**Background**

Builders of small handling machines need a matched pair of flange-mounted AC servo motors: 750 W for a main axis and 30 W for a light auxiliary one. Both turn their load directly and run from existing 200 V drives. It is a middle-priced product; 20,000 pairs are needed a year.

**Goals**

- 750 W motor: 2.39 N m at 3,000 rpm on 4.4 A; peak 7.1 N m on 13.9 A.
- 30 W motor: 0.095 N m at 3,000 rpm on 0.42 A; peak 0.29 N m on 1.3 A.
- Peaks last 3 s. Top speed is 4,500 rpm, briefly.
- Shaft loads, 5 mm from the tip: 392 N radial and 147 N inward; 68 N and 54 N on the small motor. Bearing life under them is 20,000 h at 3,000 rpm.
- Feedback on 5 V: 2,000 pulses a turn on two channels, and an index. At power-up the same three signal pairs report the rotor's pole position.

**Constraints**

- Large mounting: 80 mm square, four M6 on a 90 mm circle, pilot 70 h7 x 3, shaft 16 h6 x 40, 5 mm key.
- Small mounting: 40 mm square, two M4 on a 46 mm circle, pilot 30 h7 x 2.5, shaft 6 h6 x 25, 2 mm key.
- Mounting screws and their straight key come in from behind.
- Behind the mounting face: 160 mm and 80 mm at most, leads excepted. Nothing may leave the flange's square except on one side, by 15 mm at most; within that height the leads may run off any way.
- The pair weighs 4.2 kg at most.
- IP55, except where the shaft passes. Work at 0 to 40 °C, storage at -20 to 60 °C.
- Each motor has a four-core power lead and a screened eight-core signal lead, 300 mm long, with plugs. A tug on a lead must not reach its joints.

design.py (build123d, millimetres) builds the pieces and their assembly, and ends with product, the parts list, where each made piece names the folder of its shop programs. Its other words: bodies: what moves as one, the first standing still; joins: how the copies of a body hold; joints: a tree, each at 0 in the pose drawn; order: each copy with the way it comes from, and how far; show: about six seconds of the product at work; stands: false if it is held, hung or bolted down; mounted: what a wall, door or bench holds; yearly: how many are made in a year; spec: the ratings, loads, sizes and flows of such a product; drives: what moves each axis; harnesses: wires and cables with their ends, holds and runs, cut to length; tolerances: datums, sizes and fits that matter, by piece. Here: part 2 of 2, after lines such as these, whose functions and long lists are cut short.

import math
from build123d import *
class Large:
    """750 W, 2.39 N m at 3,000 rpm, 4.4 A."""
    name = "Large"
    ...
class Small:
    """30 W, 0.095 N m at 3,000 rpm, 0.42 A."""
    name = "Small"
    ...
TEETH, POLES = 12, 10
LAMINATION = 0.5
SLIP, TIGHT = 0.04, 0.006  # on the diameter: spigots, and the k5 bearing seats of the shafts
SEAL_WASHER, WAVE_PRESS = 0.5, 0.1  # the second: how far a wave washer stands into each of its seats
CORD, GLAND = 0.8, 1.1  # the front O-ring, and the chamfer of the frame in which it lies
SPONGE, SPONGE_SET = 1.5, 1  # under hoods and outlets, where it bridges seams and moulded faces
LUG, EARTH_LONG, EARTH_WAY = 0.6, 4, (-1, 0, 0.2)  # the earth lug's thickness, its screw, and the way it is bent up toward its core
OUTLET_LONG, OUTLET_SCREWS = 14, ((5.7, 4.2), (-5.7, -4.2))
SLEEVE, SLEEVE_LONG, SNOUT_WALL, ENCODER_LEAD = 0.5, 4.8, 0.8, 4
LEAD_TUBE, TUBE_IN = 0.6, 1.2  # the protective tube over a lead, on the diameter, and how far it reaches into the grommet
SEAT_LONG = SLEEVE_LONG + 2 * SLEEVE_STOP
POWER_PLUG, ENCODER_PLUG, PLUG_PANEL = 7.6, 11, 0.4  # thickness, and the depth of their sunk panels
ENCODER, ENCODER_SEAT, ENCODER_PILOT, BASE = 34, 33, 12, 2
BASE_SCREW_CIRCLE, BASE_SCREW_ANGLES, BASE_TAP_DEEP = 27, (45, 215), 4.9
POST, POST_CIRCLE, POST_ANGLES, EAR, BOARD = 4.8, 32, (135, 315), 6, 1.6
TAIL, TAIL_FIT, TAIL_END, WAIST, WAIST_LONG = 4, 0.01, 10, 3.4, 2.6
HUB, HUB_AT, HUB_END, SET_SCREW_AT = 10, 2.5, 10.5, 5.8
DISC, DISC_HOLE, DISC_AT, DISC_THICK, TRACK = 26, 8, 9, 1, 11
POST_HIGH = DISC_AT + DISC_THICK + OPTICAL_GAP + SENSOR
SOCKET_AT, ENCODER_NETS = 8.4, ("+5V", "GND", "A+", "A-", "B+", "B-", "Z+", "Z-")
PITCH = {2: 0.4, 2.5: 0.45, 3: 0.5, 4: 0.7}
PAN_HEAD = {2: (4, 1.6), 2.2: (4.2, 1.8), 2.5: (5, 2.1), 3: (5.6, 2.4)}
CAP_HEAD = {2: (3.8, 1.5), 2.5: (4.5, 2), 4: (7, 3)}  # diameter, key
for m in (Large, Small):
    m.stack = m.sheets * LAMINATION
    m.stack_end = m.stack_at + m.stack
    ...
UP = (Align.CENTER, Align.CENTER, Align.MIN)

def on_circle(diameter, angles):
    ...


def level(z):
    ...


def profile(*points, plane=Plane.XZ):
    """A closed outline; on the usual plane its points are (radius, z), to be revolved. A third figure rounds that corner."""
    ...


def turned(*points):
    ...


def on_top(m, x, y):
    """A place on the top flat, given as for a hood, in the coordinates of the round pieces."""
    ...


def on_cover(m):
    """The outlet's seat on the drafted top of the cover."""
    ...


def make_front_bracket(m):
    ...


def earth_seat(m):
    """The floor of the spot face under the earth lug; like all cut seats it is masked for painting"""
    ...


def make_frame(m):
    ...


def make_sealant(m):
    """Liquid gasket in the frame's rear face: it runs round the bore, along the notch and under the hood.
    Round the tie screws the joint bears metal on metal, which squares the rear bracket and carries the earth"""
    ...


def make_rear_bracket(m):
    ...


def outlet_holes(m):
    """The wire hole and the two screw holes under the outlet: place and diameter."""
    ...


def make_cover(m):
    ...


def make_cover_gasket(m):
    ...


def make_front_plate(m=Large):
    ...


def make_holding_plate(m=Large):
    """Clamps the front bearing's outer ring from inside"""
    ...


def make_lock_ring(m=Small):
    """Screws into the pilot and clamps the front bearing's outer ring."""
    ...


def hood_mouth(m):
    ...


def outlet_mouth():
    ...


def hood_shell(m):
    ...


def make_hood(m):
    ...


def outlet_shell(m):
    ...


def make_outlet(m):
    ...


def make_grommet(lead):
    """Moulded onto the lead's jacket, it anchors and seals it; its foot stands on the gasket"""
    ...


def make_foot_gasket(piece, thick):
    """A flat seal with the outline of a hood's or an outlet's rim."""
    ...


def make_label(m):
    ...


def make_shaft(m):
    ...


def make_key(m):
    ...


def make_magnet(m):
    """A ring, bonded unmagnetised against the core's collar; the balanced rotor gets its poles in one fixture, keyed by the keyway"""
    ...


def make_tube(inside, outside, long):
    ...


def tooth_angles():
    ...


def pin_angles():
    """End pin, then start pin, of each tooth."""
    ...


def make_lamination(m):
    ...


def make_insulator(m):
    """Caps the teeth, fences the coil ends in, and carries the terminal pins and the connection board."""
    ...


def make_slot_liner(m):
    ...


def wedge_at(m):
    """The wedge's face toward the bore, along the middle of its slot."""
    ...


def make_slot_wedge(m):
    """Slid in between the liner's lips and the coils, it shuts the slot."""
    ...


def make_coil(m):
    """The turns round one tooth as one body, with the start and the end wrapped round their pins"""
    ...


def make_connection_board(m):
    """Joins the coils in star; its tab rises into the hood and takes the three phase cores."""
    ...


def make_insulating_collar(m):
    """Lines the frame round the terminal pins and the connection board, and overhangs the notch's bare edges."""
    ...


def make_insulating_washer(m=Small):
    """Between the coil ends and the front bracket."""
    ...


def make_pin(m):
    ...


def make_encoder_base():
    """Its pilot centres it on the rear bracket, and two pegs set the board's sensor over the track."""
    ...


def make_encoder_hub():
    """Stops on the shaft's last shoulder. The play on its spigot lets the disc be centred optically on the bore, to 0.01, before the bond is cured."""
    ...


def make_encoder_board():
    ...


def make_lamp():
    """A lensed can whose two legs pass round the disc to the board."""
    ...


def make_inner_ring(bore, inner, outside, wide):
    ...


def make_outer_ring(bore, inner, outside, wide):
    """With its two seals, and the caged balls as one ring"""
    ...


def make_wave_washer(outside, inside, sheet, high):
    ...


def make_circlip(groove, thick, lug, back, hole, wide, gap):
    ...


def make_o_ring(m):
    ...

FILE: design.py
def make_lock_washer(inside, outside, thick):
    """Its teeth are drawn pressed flat."""
    with BuildPart() as washer:
        add(make_tube(inside, outside, thick))
        with PolarLocations(outside / 2, 9):
            Box((outside - inside) / 2, thick / 2, thick, align=UP, mode=Mode.SUBTRACT)
    return washer.part


def make_pan_screw(size, long):
    head, high = PAN_HEAD[size]
    with BuildPart() as screw:
        Cylinder(head / 2, high, align=UP)
        fillet(screw.edges().sort_by(Axis.Z)[-1], 0.5 * high)
        for plane in (Plane.XZ, Plane.YZ):
            extrude(profile((-0.27 * head, high), (0, 0.2 * high), (0.27 * head, high), plane=plane), 0.06 * head, both=True, mode=Mode.SUBTRACT)
        point = (0.12 * size, 0.38 * size) if size in PITCH else (0.8 * size, 0.2)
        add(turned((0, 0), (size / 2, 0), (size / 2, point[0] - long), (point[1], -long), (0, -long)))
    return screw.part


def make_cap_screw(size, long):
    head, key = CAP_HEAD[size]
    with BuildPart() as screw:
        add(turned((0, size), (0.45 * head, size), (head / 2, 0.9 * size), (head / 2, 0), (size / 2, 0), (size / 2, 0.12 * size - long), (0.38 * size, -long), (0, -long)))
        with BuildSketch(level(size)):
            RegularPolygon(key / 2, 6, major_radius=False)
        extrude(amount=-0.55 * size, mode=Mode.SUBTRACT)
    return screw.part


def make_set_screw():
    with BuildPart() as screw:
        add(turned((0, 0), (1, 0), (1, -2.75), (0.75, -3), (0, -3)))
        with BuildSketch():
            RegularPolygon(0.45, 6, major_radius=False)
        extrude(amount=-1.2, mode=Mode.SUBTRACT)
    return screw.part


def make_power_plug():
    """Four contacts in a row at 6.35 mm, with two side latches; the lead enters at y = 0."""
    with BuildPart() as plug:
        with BuildSketch():
            Rectangle(27, 15, align=(Align.CENTER, Align.MIN))
            Polygon((13, 8), (15.4, 8), (16.6, 4), (17.6, 4.3), (16.4, 9), (16.4, 19), (17.4, 19), (16, 23), (15.2, 23), (15.2, 11), (13, 11), align=None)
            mirror(about=Plane.YZ)
        extrude(amount=POWER_PLUG / 2, both=True)
        with BuildSketch(Plane.XZ.offset(-15)):
            with GridLocations(6.35, 0, 4, 1):
                Circle(2.7)
                Circle(1.9, mode=Mode.SUBTRACT)
        extrude(amount=-12)
        with BuildSketch(level(POWER_PLUG / 2), level(PLUG_PANEL - POWER_PLUG / 2)):
            RectangleRounded(20, 5.6, 0.5)
        extrude(amount=-PLUG_PANEL, mode=Mode.SUBTRACT)
    return plug.part


def make_encoder_plug():
    """A screened nose in a shell with two release wings and sunk grip panels; the lead enters at y = 0."""
    with BuildPart() as plug:
        with BuildSketch():
            Polygon((0, 0), (6.5, 0), (6.5, 7.5), (6, 7.5), (6, 13.5), (9.5, 16), (9.5, 35), (0, 35), align=None)
            mirror(about=Plane.YZ)
        extrude(amount=ENCODER_PLUG / 2, both=True)
        with BuildSketch():
            Polygon((5.5, 7.5), (9, 7.5), (9, 9), (7, 13), (7, 15), (5.5, 15), align=None)
            mirror(about=Plane.YZ)
        extrude(amount=ENCODER_PLUG / 4, both=True)
        with BuildSketch(level(ENCODER_PLUG / 2), level(PLUG_PANEL - ENCODER_PLUG / 2)):
            with Locations((0, 23)):
                RectangleRounded(14, 7.5, 1.5)
            with Locations((0, 35)):
                RectangleRounded(12, 9, 0.5)
        extrude(amount=-PLUG_PANEL, mode=Mode.SUBTRACT)
        with Locations((0, 38, 0)):
            Box(12, 6, 6)
            Box(11, 6, 5, mode=Mode.SUBTRACT)
    return plug.part


# ---------------------------------------------------------------- places

AXIAL = Plane((0, 0, 0), x_dir=(-1, 0, 0), z_dir=(0, 1, 0)).location
FLIP = Rot(180, 0, 0)
MOTORS = (Large, Small)
LEAD_LONG = 300
PLUGS = {"Large power": Location((-104, 100, POWER_PLUG / 2), (0, 0, 180)), "Small power": Location((-64, 92, POWER_PLUG / 2), (0, 0, 180)),
         "Large encoder": Location((-138, 135, ENCODER_PLUG / 2), (0, 0, 180)), "Small encoder": Location((-82, 155, ENCODER_PLUG / 2), (0, 0, 180))}
LEAD_WAYS = {"Large power": [[-110, 150, 3], [-116, 195, 6], [-98, 218, 25], [-68, 196, 58], [-40, 152, 82]],
             "Small power": [[-60, 150, 3], [-30, 178, 3], [22, 175, 3], [43.5, 145, 4], [45, 105, 20], [47, 68, 42]],
             "Large encoder": [[-142, 180, 4], [-136, 222, 6], [-104, 242, 24], [-64, 216, 58], [-30, 166, 82]],
             "Small encoder": [[-74, 208, 3], [-42, 226, 3], [0, 205, 3], [30, 172, 9], [47, 135, 14], [51, 112, 26], [53, 92, 39]]}


def at(m, z=0, x=0, y=0, angle=0):
    return m.stand * AXIAL * Pos(x, y, z) * Rot(0, 0, angle)


def slots(m):
    return [at(m, m.stack_at + m.stack / 2, angle=a + 180 / TEETH) for a in tooth_angles()]


def wedges(m):
    return [slot * Plane.YZ.offset(wedge_at(m)).location for slot in slots(m)]


def on_lug(m, z=0):
    return at(m) * earth_seat(m) * Pos(0, 0, LUG + z)


def in_hood(m, x=0, y=0, z=0):
    return m.stand * Pos(x, m.hood_at + y, m.side / 2 + SPONGE_SET + z)


def hood_seats(m):
    return [in_hood(m, x, y, ear) for (x, y), ear in zip(m.hood_screws, m.hood_ears)]


def in_outlet(m, x=0, y=0, z=0):
    return at(m) * on_cover(m) * Pos(x, y, SPONGE_SET + z)


def power_mouth(m):
    return in_hood(m) * hood_mouth(m)


def encoder_mouth(m):
    return in_outlet(m) * outlet_mouth()


def in_seat(mouth):
    return mouth * Pos(0, 0, -SEAT_LONG / 2)


def copies(piece, places):
    return [place * piece for place in places]


if __name__ == "__main__":
    L, S = MOTORS
    assembly = Compound(children=[
        at(L) * make_front_bracket(L),  # Large front bracket-1
        at(L) * make_frame(L),  # Large stator frame-1
        at(L) * make_rear_bracket(L),  # Large rear bracket-1
        at(L) * make_cover(L),  # Large encoder cover-1
        at(L, L.rear_end) * make_cover_gasket(L),  # Large cover gasket-1
        at(L, L.front_end + 0.32) * make_o_ring(L),  # Large O-ring-1
        at(L) * make_sealant(L),  # Large joint sealant-1
        in_hood(L) * make_hood(L),  # Large power hood-1
        in_hood(L, z=-(SPONGE + SPONGE_SET) / 2) * make_foot_gasket(hood_shell(L), SPONGE),  # Large hood gasket-1
        in_seat(power_mouth(L)) * make_grommet(L.lead),  # Large power grommet-1
        in_outlet(L) * make_outlet(L),  # Large encoder outlet-1
        in_outlet(L, z=-(SPONGE + SPONGE_SET) / 2) * make_foot_gasket(outlet_shell(L), SPONGE),  # Large outlet gasket-1
        at(L) * on_top(L, 0, L.label_at) * make_label(L),  # Large label-1
        *copies(make_lamination(L), [at(L, L.stack_at + k * LAMINATION) for k in range(L.sheets)]),  # Large lamination
        *copies(make_insulator(L), [at(L, L.stack_at) * FLIP, at(L, L.stack_end)]),  # Large end insulator
        *copies(make_slot_liner(L), slots(L)),  # Large slot liner
        *copies(make_slot_wedge(L), wedges(L)),  # Large slot wedge
        *copies(make_coil(L), [at(L, L.stack_at, angle=a) for a in tooth_angles()]),  # Large coil
        *copies(make_pin(L), [at(L, L.pin_at, *p) for p in on_circle(L.pin_circle, pin_angles())]),  # Large terminal pin
        at(L, L.board_at) * make_connection_board(L),  # Large connection board-1
        at(L) * make_insulating_collar(L),  # Large insulating collar-1
        at(L) * make_shaft(L),  # Large rotor shaft-1
        at(L, -L.reach, 0, L.shaft / 2 - L.key_deep) * make_key(L),  # Large key-1
        *copies(make_magnet(L), [at(L, L.stack_at + k * L.magnet_long) for k in range(L.magnets)]),  # Large rotor magnet
        at(L, L.stack_at) * make_tube(L.rotor, L.rotor + 2 * L.wrap, L.stack),  # Large magnet wrap-1
        at(L, L.front_bearing_at) * make_inner_ring(*L.front_bearing),  # Large front inner ring-1
        at(L, L.front_bearing_at) * make_outer_ring(*L.front_bearing),  # Large front outer ring-1
        at(L, L.rear_bearing_at) * make_inner_ring(*L.rear_bearing),  # Large rear inner ring-1
        at(L, L.rear_bearing_at) * make_outer_ring(*L.rear_bearing),  # Large rear outer ring-1
        at(L, L.front_bearing_at - L.circlip[1]) * make_circlip(*L.circlip),  # Large circlip-1
        at(L, L.wave_at) * make_wave_washer(*L.wave),  # Large wave washer-1
        at(S) * make_front_bracket(S),  # Small front bracket-1
        at(S) * make_frame(S),  # Small stator frame-1
        at(S) * make_rear_bracket(S),  # Small rear bracket-1
        at(S) * make_cover(S),  # Small encoder cover-1
        at(S, S.rear_end) * make_cover_gasket(S),  # Small cover gasket-1
        at(S, S.front_end + 0.32) * make_o_ring(S),  # Small O-ring-1
        at(S) * make_sealant(S),  # Small joint sealant-1
        in_hood(S) * make_hood(S),  # Small power hood-1
        in_hood(S, z=-(SPONGE + SPONGE_SET) / 2) * make_foot_gasket(hood_shell(S), SPONGE),  # Small hood gasket-1
        in_seat(power_mouth(S)) * make_grommet(S.lead),  # Small power grommet-1
        in_outlet(S) * make_outlet(S),  # Small encoder outlet-1
        in_outlet(S, z=-(SPONGE + SPONGE_SET) / 2) * make_foot_gasket(outlet_shell(S), SPONGE),  # Small outlet gasket-1
        at(S) * on_top(S, 0, S.label_at) * make_label(S),  # Small label-1
        *copies(make_lamination(S), [at(S, S.stack_at + k * LAMINATION) for k in range(S.sheets)]),  # Small lamination
        *copies(make_insulator(S), [at(S, S.stack_at) * FLIP, at(S, S.stack_end)]),  # Small end insulator
        *copies(make_slot_liner(S), slots(S)),  # Small slot liner
        *copies(make_slot_wedge(S), wedges(S)),  # Small slot wedge
        *copies(make_coil(S), [at(S, S.stack_at, angle=a) for a in tooth_angles()]),  # Small coil
        *copies(make_pin(S), [at(S, S.pin_at, *p) for p in on_circle(S.pin_circle, pin_angles())]),  # Small terminal pin
        at(S, S.board_at) * make_connection_board(S),  # Small connection board-1
        at(S) * make_insulating_collar(S),  # Small insulating collar-1
        at(S, S.front_end + S.spigot) * make_insulating_washer(),  # Small insulating washer-1
        at(S) * make_shaft(S),  # Small rotor shaft-1
        at(S, -S.reach, 0, S.shaft / 2 - S.key_deep) * make_key(S),  # Small key-1
        *copies(make_magnet(S), [at(S, S.stack_at + k * S.magnet_long) for k in range(S.magnets)]),  # Small rotor magnet
        at(S, S.stack_at) * make_tube(S.rotor, S.rotor + 2 * S.wrap, S.stack),  # Small magnet wrap-1
        at(S, S.front_bearing_at) * make_inner_ring(*S.front_bearing),  # Small front inner ring-1
        at(S, S.front_bearing_at) * make_outer_ring(*S.front_bearing),  # Small front outer ring-1
        at(S, S.rear_bearing_at) * make_inner_ring(*S.rear_bearing),  # Small rear inner ring-1
        at(S, S.rear_bearing_at) * make_outer_ring(*S.rear_bearing),  # Small rear outer ring-1
        at(S, S.front_bearing_at - S.circlip[1]) * make_circlip(*S.circlip),  # Small circlip-1
        at(S, S.wave_at) * make_wave_washer(*S.wave),  # Small wave washer-1
        at(L) * make_front_plate(),  # Front plate-1
        at(L, L.front_end) * make_holding_plate(),  # Holding plate-1
        at(L, L.front_bearing_at - L.shim) * make_tube(L.lip, L.front_bearing[2] - 0.4, L.shim),  # Shim-1
        *copies(make_pan_screw(3, 16), [at(L, L.recess_floor - L.sheet, *p) * FLIP for p in on_circle(L.plate_screw_circle, L.plate_screw_angles)]),  # Plate screw
        at(S) * make_lock_ring(),  # Lock ring-1
        *copies(make_cap_screw(L.tie, 100), [at(L, L.tie_seat, *p) for p in L.ties]),  # Large tie screw
        *copies(make_cap_screw(S.tie, 30), [at(S, S.tie_seat + SEAL_WASHER, *p) for p in S.ties]),  # Small tie screw
        *copies(make_tube(2.6, 4.5, SEAL_WASHER), [at(S, S.tie_seat, *p) for p in S.ties]),  # Small tie washer
        *copies(make_pan_screw(L.cover_screw, 30), [at(L, L.cover_notch, *p) for p in L.cover_screws]),  # Large cover screw
        *copies(make_cap_screw(S.cover_screw, 30), [at(S, S.cover_notch + SEAL_WASHER, *p) for p in S.cover_screws]),  # Small cover screw
        *copies(make_tube(2.1, 4, SEAL_WASHER), [at(S, S.cover_notch, *p) for p in S.cover_screws]),  # Small cover washer
        *copies(make_pan_screw(2, 10), [in_outlet(L, *p, L.outlet_ear) for p in OUTLET_SCREWS]),  # Large outlet screw
        *copies(make_pan_screw(2.2, 9.5), [in_outlet(S, *p, S.outlet_ear) for p in OUTLET_SCREWS]),  # Small outlet screw
        on_lug(L) * make_lock_washer(*L.earth_washer),  # Large earth lock washer-1
        on_lug(L, L.earth_washer[2]) * make_pan_screw(L.earth_screw, EARTH_LONG),  # Large earth screw-1
        on_lug(S) * make_lock_washer(*S.earth_washer),  # Small earth lock washer-1
        on_lug(S, S.earth_washer[2]) * make_pan_screw(S.earth_screw, EARTH_LONG),  # Small earth screw-1
        hood_seats(L)[0] * make_pan_screw(2, 10),  # Long hood screw-1
        *copies(make_pan_screw(2, 6), hood_seats(L)[1:] + hood_seats(S)),  # Hood screw
        *copies(make_encoder_base(), [at(m, m.seat) for m in MOTORS]),  # Encoder base
        *copies(make_pan_screw(2, 6), [at(m, m.seat + BASE, *p) for m in MOTORS for p in on_circle(BASE_SCREW_CIRCLE, BASE_SCREW_ANGLES)]),  # Base screw
        *copies(make_lamp(), [at(m, m.seat) for m in MOTORS]),  # Encoder emitter
        *copies(make_encoder_hub(), [at(m, m.seat) for m in MOTORS]),  # Encoder hub
        *copies(make_tube(DISC_HOLE, DISC, DISC_THICK), [at(m, m.seat + DISC_AT) for m in MOTORS]),  # Encoder disc
        *copies(make_set_screw(), [at(m, m.seat + SET_SCREW_AT, 0, WAIST / 2 + 3) * Rot(-90, 0, 0) for m in MOTORS]),  # Set screw
        *copies(make_encoder_board(), [at(m, m.seat + POST_HIGH) for m in MOTORS]),  # Encoder board
        *copies(make_pan_screw(2.2, 6.5), [at(m, m.seat + POST_HIGH + BOARD, *p) for m in MOTORS for p in on_circle(POST_CIRCLE, POST_ANGLES)]),  # Board screw
        *copies(make_grommet(ENCODER_LEAD), [in_seat(encoder_mouth(m)) for m in MOTORS]),  # Encoder grommet
        *copies(make_power_plug(), [PLUGS[f"{m.name} power"] for m in MOTORS]),  # Power plug
        *copies(make_encoder_plug(), [PLUGS[f"{m.name} encoder"] for m in MOTORS]),  # Encoder plug
    ])


# ---------------------------------------------------------------- product

def made(folder, material, finish, **more):
    return {"folder": folder.lower().replace(" ", "_"), "material": material, "finish": finish, **more}


def bought(name, material, finish, grams, **more):
    return {"bought": name, "material": material, "finish": finish, "grams": grams, **more}


def screw(name, finish="blackened steel", locked=True):
    """Machine screws come coated with a compound that locks and seals the thread; the earth screws stay bare, and have a lock washer."""
    return {"bought": name + " thread lock" * locked, "finish": finish}


def point(place, x=0, y=0, z=0):
    return [round(v, 3) for v in (place * Pos(x, y, z)).position]


def way(place, x=0, y=0, z=0):
    return [round(v, 4) for v in ((place * Pos(x, y, z)).position - place.position).normalized()]


def ring_thread(male):
    return [{"male": male, "d": Small.ring, "pitch": Small.ring_pitch, "from": [0, 0, -Small.pilot_high], "to": [0, 0, 0]}]


def motor_pieces(m):
    large = m is Large
    own = {
        "front bracket": ("aluminium A380", "aluminium"), "stator frame": ("aluminium 6063-T6", "black paint"),
        "rear bracket": ("aluminium A380", "aluminium" if large else "black paint"),
        "encoder cover": ("aluminium A380", "#b2b6b7 paint") if large else ("PBT-GF30 V0", "black plastic"),
        "cover gasket": ("rubber NBR" if large else "foam", "black rubber"), "power hood": ("PBT-GF30 V0", "black plastic"), "hood gasket": ("foam", "black rubber"),
        "encoder outlet": ("PBT-GF30 V0", "black plastic"), "outlet gasket": ("foam", "black rubber"), "power grommet": ("TPU", "black rubber"),
        "label": ("PET", "#c4c8cf plastic" if large else "#2c2e33 plastic"), "rotor shaft": ("steel C45", "bright steel"),
        "lamination": ("electrical steel M400-50A", "steel"), "end insulator": ("PBT-GF30 V0", "black plastic"),
        "slot liner": ("PET", "white plastic"), "slot wedge": ("PET", "white plastic"), "insulating collar": ("PET", "white plastic"), "connection board": ("FR4", "green plastic"),
    }
    # C3 leaves the balls room once the inner rings are pressed on and warm
    front, rear = (f"deep groove ball bearing {size}-2RZ C3, {bore} x {outside} x {wide}"
                   for size, (bore, _, outside, wide) in zip((6004, 6202) if large else (608, 626), (m.front_bearing, m.rear_bearing)))
    units = {
        # Only the wire and the glass tape are bought: the maker winds both in place
        "coil": bought(f"enamelled copper winding wire {m.wire} mm, grade 2, {m.turns} turns", "copper", "copper", 32.5 if large else 1),
        "terminal pin": bought(f"terminal pin {m.pin} x {m.pin_long}, tinned brass", "brass C260", "tin", 0.05 if large else 0.01),
        "rotor magnet": bought(f"ring magnet NdFeB N42SH {m.rotor} x {m.core} x {m.magnet_long:g}, radially oriented, for {POLES} poles", "neodymium", "nickel", 70 if large else 8.9),
        "joint sealant": bought("liquid gasket, neutral-cure silicone sealant", "silicone", "black rubber", 0.1 if large else 0.06),
        "magnet wrap": bought(f"resin-bonded glass tape {m.wrap} mm", "glass fabric", "#d8c98f plastic", 2.4 if large else 0.12),
        "key": bought(f"parallel key DIN6885 {m.key} x {m.key} x {m.key_long}, one end round", "steel C45", "bright steel", 6.3 if large else 0.46),
        "front inner ring": bought(front, "steel", "bright steel", 22 if large else 3.5), "front outer ring": bought(front, "steel", "bright steel", 47 if large else 8.5),
        "rear inner ring": bought(rear, "steel", "bright steel", 14 if large else 2.2), "rear outer ring": bought(rear, "steel", "bright steel", 31 if large else 6),
        "wave washer": bought("wave spring washer {} x {} x {}, {free} free, {force} N at {}".format(*m.wave, free=m.wave_free, force=m.preload),
                              "spring steel", "bright steel", 0.88 if large else 0.17, flexible=True),
        "circlip": bought("shaft circlip DIN 471 " + ("20 x 1.2, groove 19 x 1.3" if large else "8 x 0.8, groove 7.6 x 0.9"),
                          "spring steel", "blackened spring steel", 1.3 if large else 0.2, flexible=True),
        "O-ring": {"bought": f"ORING {m.o_ring}x{CORD}"},
        "earth lock washer": bought("serrated lock washer DIN 6798 A {} x {} x {}".format(*m.earth_washer), "spring steel", "zinc steel", 0.05 if large else 0.03),
    }
    return {f"{m.name} {k}": v for k, v in ({k: made(f"{m.name} {k}", *v) for k, v in own.items()} | units).items()}


pieces = motor_pieces(Large) | motor_pieces(Small) | {
    "Front plate": made("front_plate", "steel DC01", "black paint"),
    "Holding plate": made("holding_plate", "steel DC01", "zinc steel"),
    "Lock ring": made("lock_ring", "brass C360", "brass", threads=ring_thread(True)),  # fitted with thread lock
    "Encoder base": made("encoder_base", "PPS-GF40", "#5a4632 plastic"),
    "Encoder hub": made("encoder_hub", "brass C360", "brass"),
    "Encoder board": made("encoder_board", "FR4", "green plastic"),
    "Encoder disc": bought("code disc, chrome on glass, 26 x 8 x 1: 1000 lines, index, and U, V, W tracks for 10 poles", "glass", "clear", 1.2),
    "Encoder emitter": bought("infrared LED 850 nm 50 mA, 125 C, 4.7 mm can with collimating lens and formed legs", "steel", "nickel", 0.3),
    "Shim": bought("shim ring 36 x 41.6 x 0.2, chosen to the bearing", "steel", "bright steel", 0.5),
    "Encoder grommet": made("encoder_grommet", "TPU", "black rubber"),
    "Small insulating washer": made("small_insulating_washer", "PET", "white plastic"),
    "Small tie washer": bought(f"sealing washer 2.6 x 4.5 x {SEAL_WASHER}, soft aluminium", "aluminium", "aluminium", 0.014),
    "Small cover washer": bought(f"sealing washer 2.1 x 4 x {SEAL_WASHER}, nylon", "PA6", "black plastic", 0.005),
    "Power plug": bought("latching power plug, 4 ways at 6.35 mm, 600 V 15 A", "PA6", "#e8e4d8 plastic", 6),
    "Encoder plug": bought("screened encoder plug, 8 ways, 1 A", "PA6", "#8b8d90 plastic", 10),
    "Plate screw": screw("ISO7045 M3x16"), "Large tie screw": screw("ISO4762 M4x100"), "Small tie screw": screw("ISO4762 M2.5x30"),
    "Large cover screw": screw("ISO7045 M3x30", "zinc steel"), "Small cover screw": screw("ISO4762 M2x30"),
    "Large outlet screw": screw("ISO7045 M2x10", "zinc steel"), "Small outlet screw": screw("TAPPING 2.2x9.5", locked=False),
    **{f"{m.name} earth screw": screw(f"ISO7045 M{m.earth_screw}x{EARTH_LONG}", "zinc steel", False) for m in MOTORS},
    "Hood screw": screw("ISO7045 M2x6"), "Long hood screw": screw("ISO7045 M2x10"), "Base screw": screw("ISO7045 M2x6", "zinc steel"),
    "Board screw": screw("TAPPING 2.2x6.5", "zinc steel", False), "Set screw": screw("ISO4026 M2x3"),
}
pieces["Small front bracket"]["threads"] = ring_thread(False)


def names(m, piece, count=1):
    """The copies of a piece in one motor, whether the piece is its own or serves both."""
    if f"{m.name} {piece}" in pieces:
        return [f"{m.name} {piece}-{k + 1}" for k in range(count)]
    return [f"{piece.capitalize()}-{MOTORS.index(m) * count + k + 1}" for k in range(count)]


def name(m, piece):
    return names(m, piece)[0]


def rotor_copies(m):
    single = ("rotor shaft", "key", "magnet wrap", "front inner ring", "rear inner ring", "circlip", "encoder hub", "encoder disc", "set screw")
    return [name(m, piece) for piece in single] + names(m, "rotor magnet", m.magnets)


def motor_joins(m):
    sheets, coils, pins = names(m, "lamination", m.sheets), names(m, "coil", TEETH), names(m, "terminal pin", 2 * TEETH)
    front, rear = names(m, "end insulator", 2)
    pairs = [("key", "rotor shaft", "press"), ("front inner ring", "rotor shaft", "press"), ("rear inner ring", "rotor shaft", "press"),
             ("magnet wrap", "rotor magnet", "glue"), ("encoder disc", "encoder hub", "glue"),
             ("encoder emitter", "encoder base", "glue"), ("encoder emitter", "encoder board", "solder"), ("label", "stator frame", "glue"),
             ("joint sealant", "stator frame", "glue"), ("joint sealant", "rear bracket", "glue"), ("insulating collar", "stator frame", "glue")]
    pairs += [("insulating washer", "front bracket", "glue")] * (m is Small)
    # A key is gripped on its flanks only
    # The magnet rings take an elastic addition-cure silicone adhesive, cured at 130 C, so that the warm core cannot burst them
    # The frame is shrunk onto the stack with a retaining compound, which carries the torque when heat eases the fit
    # The stator is dipped in resin with its board on; the resin bonds liners, coils and pins, covers all live metal, and is not drawn
    return ([[name(m, a), name(m, b), how] for a, b, how in pairs]
            + [[magnet, name(m, "rotor shaft"), "glue"] for magnet in names(m, "rotor magnet", m.magnets)]
            + [[sheet, name(m, "stator frame"), "press"] for sheet in sheets]
            + [[a, b, "glue"] for a, b in zip([front] + sheets, sheets + [rear])]  # bonding varnish
            + [[film, coil, "glue"] for piece in ("slot liner", "slot wedge") for film, coil in zip(names(m, piece, TEETH), coils)]
            + [[coil, rear, "glue"] for coil in coils]  # impregnating resin
            + [join for k, pin in enumerate(pins) for join in ([pin, rear, "glue"], [pin, coils[k // 2], "solder"], [pin, name(m, "connection board"), "solder"])])


def motor_order(m):
    front, rear, top = way(at(m), z=-1), way(at(m), z=1), [0, 0, 1]

    def put(piece, source, travel, count=1):
        return {"put": names(m, piece, count), "from": source, "travel": travel}

    def group(title, steps, source, travel):
        return [{"group": f"{m.name} {title}", "steps": steps}, {"put": [f"@{m.name} {title}"], "from": source, "travel": travel}]

    def bearing(end, source):
        return {"put": [name(m, f"{end} inner ring"), name(m, f"{end} outer ring")], "from": source, "travel": m.reach + 20}

    insulators, lid = names(m, "end insulator", 2), way(in_outlet(m), z=1)
    winding = [*[{"put": [sheet], "from": rear, "travel": 2} for sheet in names(m, "lamination", m.sheets)],
               {"put": insulators[:1], "from": front, "travel": 10}, {"put": insulators[1:], "from": rear, "travel": 10},
               put("slot liner", rear, m.stack + 15, TEETH), put("terminal pin", rear, 10, 2 * TEETH), {"put": names(m, "coil", TEETH), "in_place": "wound"},
               put("slot wedge", rear, m.stack + 15, TEETH), put("insulating collar", rear, 15), put("connection board", rear, 10)]
    # The warm frame drops onto the stack as far as its shoulder; the mandrel clocks the stack by a slot opening, and the frame by its flats
    stator = winding + [put("stator frame", front, m.frame_end)]
    rotor = [{"put": names(m, "rotor shaft")}, *[{"put": [ring], "from": rear, "travel": m.length} for ring in names(m, "rotor magnet", m.magnets)],
             {"put": names(m, "magnet wrap"), "in_place": "wound"}, bearing("rear", rear)]
    if m is Large:
        nose = [put("holding plate", front, 65), bearing("front", front), put("circlip", front, 50), put("shim", front, 50), put("front bracket", front, 65),
                put("front plate", front, 50), put("plate screw", front, 25, 3)]
    else:
        nose = [put("front bracket", front, 40), bearing("front", front), put("circlip", front, 30), {"put": ["Lock ring-1"], "from": front, "travel": 30},
                put("insulating washer", rear, m.length)]
    hood_screws = ["Long hood screw-1", "Hood screw-1"] if m is Large else ["Hood screw-2", "Hood screw-3"]
    tie_washers, cover_washers = ([put(piece, rear, 10, 2)] if m is Small else [] for piece in ("tie washer", "cover washer"))
    # Phasing: a direct current from U to V holds the rotor; the hub is turned on its shoulder until the index shows, and its set screw is locked
    encoder = [put("encoder base", rear, 20), put("base screw", rear, 20, 2), put("encoder emitter", rear, 20),
               *group("code wheel", [{"put": names(m, "encoder hub")}, put("encoder disc", rear, 5)], rear, 20),
               put("encoder board", rear, 10), put("board screw", rear, 10, 2), put("set screw", top, 20)]
    return [*rotor, *nose, put("O-ring", rear, m.length), *group("stator", stator, rear, m.length),
            {"put": names(m, "joint sealant"), "in_place": "poured"}, put("wave washer", rear, 25), put("rear bracket", rear, 35),
            *tie_washers, put("tie screw", rear, m.length, len(m.ties)), *encoder,
            put("cover gasket", rear, 25), put("encoder cover", rear, 35), *cover_washers, put("cover screw", rear, 40, len(m.cover_screws)),
            put("outlet gasket", lid, 10), put("encoder grommet", lid, 10), put("encoder outlet", lid, 15), put("outlet screw", lid, 15, 2),
            put("hood gasket", top, 15), put("power grommet", top, 15), put("earth lock washer", top, 12), put("earth screw", top, 12),
            put("power hood", top, 20), {"put": hood_screws, "from": top, "travel": 20},
            put("key", top, 10), put("label", top, 5)]


def lead_runs(lead):
    """From the plug to the grommet in a black protective tube, and on through it."""
    return [{"via": ["plug", LEAD_LONG, *LEAD_WAYS[lead], "grommet"], "cover": "shrink", "dressed": lead == "Small encoder"}, ["grommet", SLEEVE_LONG - TUBE_IN, "strip"]]


def power_lead(m):
    mouth, plug = power_mouth(m), PLUGS[f"{m.name} power"]
    cores = [("U", "red", m.amps), ("V", "white", m.amps), ("W", "blue", m.amps), ("PE", "green-yellow", 0)]
    return {
        "name": f"{m.name} power lead", "after": name(m, "power grommet"),
        "ends": {"plug": {"on": name(m, "power plug"), "by": "mould", "at": point(plug), "out": way(plug, y=-1)},
                 "strip": {"by": "strip", "at": point(in_seat(mouth), z=-SLEEVE_LONG / 2), "along": way(mouth, z=-1)},
                 "tab": {"board": name(m, "connection board"), "ref": "W13", "out": way(at(m), z=1)},
                 "earth": {"on": name(m, "stator frame" if m is Large else "rear bracket"), "by": f"ring M{m.earth_screw}", "after": name(m, "earth screw"),
                           "at": point(at(m) * earth_seat(m)), "out": way(in_hood(m), *EARTH_WAY), "row": [0, 0, 1]}},
        "holds": {"grommet": {"by": name(m, "power grommet"), "at": point(in_seat(mouth), z=SLEEVE_LONG / 2 - TUBE_IN), "along": way(mouth, z=-1)}},
        "runs": [*lead_runs(f"{m.name} power"), ["strip", m.phase_tail, "tab"], ["strip", m.earth_tail, "earth"]],
        "cables": [{"kind": f"4x{m.core_size} PUR cable 600 V", "d": m.lead - LEAD_TUBE, "from": "plug", "to": "strip",
                    "cores": [[net, str(k), str(k), colour, amps] for k, (net, colour, amps) in enumerate(cores, 1)]}],
        "wires": [[net, f"strip.{k}", "earth.1" if net == "PE" else f"tab.{k}", f"{m.core_size} mm2 {colour} PTFE", amps] for k, (net, colour, amps) in enumerate(cores, 1)],
    }


def encoder_lead(m):
    mouth, plug = encoder_mouth(m), PLUGS[f"{m.name} encoder"]
    hole = at(m) * outlet_holes(m)[0][0]
    cores = list(zip(ENCODER_NETS, ("red", "black", "blue", "white", "green", "yellow", "brown", "grey"), (0.2, 0.2) + (0.02,) * 6))
    return {
        "name": f"{m.name} encoder lead", "after": name(m, "encoder grommet"),
        "ends": {"plug": {"on": name(m, "encoder plug"), "by": "mould", "at": point(plug), "out": way(plug, y=-1)},
                 "strip": {"by": "strip", "at": point(in_seat(mouth), z=-SLEEVE_LONG / 2), "along": way(mouth, z=-1)},
                 "board": {"board": name(m, "encoder board"), "ref": "J1", "after": name(m, "cover gasket"), "fitted_in_place": True}},
        "holds": {"grommet": {"by": name(m, "encoder grommet"), "at": point(in_seat(mouth), z=SLEEVE_LONG / 2 - TUBE_IN), "along": way(mouth, z=-1)}},
        "runs": [*lead_runs(f"{m.name} encoder"), {"via": ["strip", m.encoder_tail, point(hole, z=-2), "board"], **({"cover": "sleeve"} if m is Large else {})}],
        "cables": [{"kind": "8x0.05 PUR screened cable, twisted pairs", "d": ENCODER_LEAD - LEAD_TUBE, "from": "plug", "to": "strip",
                    "cores": [[net, str(k), str(k), colour, amps] for k, (net, colour, amps) in enumerate(cores, 1)]}],
        "wires": [[net, f"strip.{k}", f"board.{k}", f"AWG30 {colour} PTFE", amps] for k, (net, colour, amps) in enumerate(cores, 1)],
    }


def tolerances(m):
    """Pilot h7 and shaft end h6 mate with the driven machine; the rest keeps the rotor in the middle of the bore."""
    def seat(diameter, z, size, **more):
        return {"at": [diameter / 2, 0, z], "size": size, **more}

    journal = {"ra": 0.4}
    front = [seat(m.front_bearing[2], m.front_bearing_at + 4, "H7", ra=0.8), seat(m.pilot, -1, "h7", position=0.04), seat(m.neck - SLIP, m.front_end + 1, "h7", position=0.04)]
    rear = [seat(m.rear_bearing[2], m.rear_bearing_at + 3, "H7", ra=0.8), seat(m.stator - SLIP, m.frame_end - 0.8, "h7", position=0.04),
            seat(ENCODER_PILOT, m.seat - 1, "H8", position=0.04)]
    frame = [seat(m.stator, m.stack_at + 5, "H7"), seat(m.neck, m.front_end + 3, "H7", position=0.03)]
    shaft = [seat(m.front_bearing[0] + TIGHT, m.front_bearing_at + 4, "js5", **journal), seat(m.rear_bearing[0] + TIGHT, m.rear_bearing_at + 3, "js5", **journal),
             seat(m.shaft, -m.reach / 2, "h6", **journal), seat(TAIL - TAIL_FIT, m.seat + HUB_AT + 1, "h6", position=0.02)]
    corner = (-m.side / 2 + 1, m.side / 4)
    return {f"{m.name} {piece}": {"general": "ISO 2768-mK", "datums": [list(face), features[0]["at"]], "features": features} for piece, face, features in (
        ("front bracket", (*corner, 0), front), ("rear bracket", (*corner, m.frame_end), rear), ("stator frame", (*corner, m.front_end), frame),
        ("rotor shaft", (m.front_bearing[0] / 2 + 0.5, 0, m.front_bearing_at + m.front_bearing[3]), shaft))}


product = {
    "name": "Pair of AC servo motors, 750 W and 30 W",
    "yearly": 20000,
    "pieces": pieces,
    "bodies": {"housings": [name(m, "stator frame") for m in MOTORS], **{f"{m.name} rotor": rotor_copies(m) for m in MOTORS}},
    "joins": motor_joins(Large) + motor_joins(Small),
    "joints": [{"name": f"{m.name} shaft", "type": "hinge", "on": "housings", "moves": f"{m.name} rotor", "at": point(at(m)), "axis": way(at(m), z=-1)} for m in MOTORS],
    # Direct drive: 0.57 and 0.245 N m an amp when warm, so 2.42 and 0.098 N m at the shaft at rated current and speed, and under 200 V at the brief top speed of 4,500 rpm.
    "drives": [{"joint": f"{m.name} shaft", "by": [name(m, "stator frame"), name(m, "rotor shaft")], "rated": rated, "peak": peak, "speed": 3000 * 6, "brake": False}
               for m, rated, peak in ((Large, 2.39, 7.1), (Small, 0.095, 0.29))],
    "order": motor_order(Large) + [{"group": "Small motor", "steps": motor_order(Small)}, {"put": ["@Small motor"], "from": [1, 0, 0], "travel": 60},
                                   {"put": [name(m, plug) for m in MOTORS for plug in ("power plug", "encoder plug")], "from": [0, 0, 1], "travel": 20}],
    # Supply: the drive in its cabinet gives each motor three phases of 200 V (4.4 A and 0.42 A; 13.9 A and 1.3 A for 3 s) and earth on the
    # power lead, and 5 V, 0.2 A on the encoder lead, which brings A, B and index back. There is no brake; the machine's contactor stops the drive.
    # Fuses and overload protection are the drive's. For 0.12 s after the 5 V come on, the three pairs carry the pole signals U, V and W.
    "harnesses": [harness(m) for m in MOTORS for harness in (power_lead, encoder_lead)],
    "tolerances": tolerances(Large) | tolerances(Small),
    "stands": False,
    "mounted": [name(m, "front bracket") for m in MOTORS],
    "show": [{"move": {"Large shaft": 90, "Small shaft": -90}, "seconds": 0.8}, {"move": {"Large shaft": 180, "Small shaft": -180}, "seconds": 0.8},
             {"move": {"Large shaft": -90, "Small shaft": 90}, "seconds": 1.2}, {"move": {"Large shaft": 720, "Small shaft": -1080}, "seconds": 3.2, "steady": True}],
    "spec": {"grams": 3700, "volts": 200, "watts": 780, "ip": 55, "rpm": 4500, "celsius": [-20, 60],
             "mates": [["Large front bracket-1", "PCD 90"], ["Small front bracket-1", "PCD 46"]],
             "loads": [{"on": name(m, "rotor shaft"), "newtons": newtons, "way": direction, "at": point(at(m, 5 - m.reach))}
                       for m, radial, thrust in ((Large, 392, 147), (Small, 68, 54)) for newtons, direction in ((radial, [0, 0, -1]), (thrust, way(at(m), z=1)))]},
}
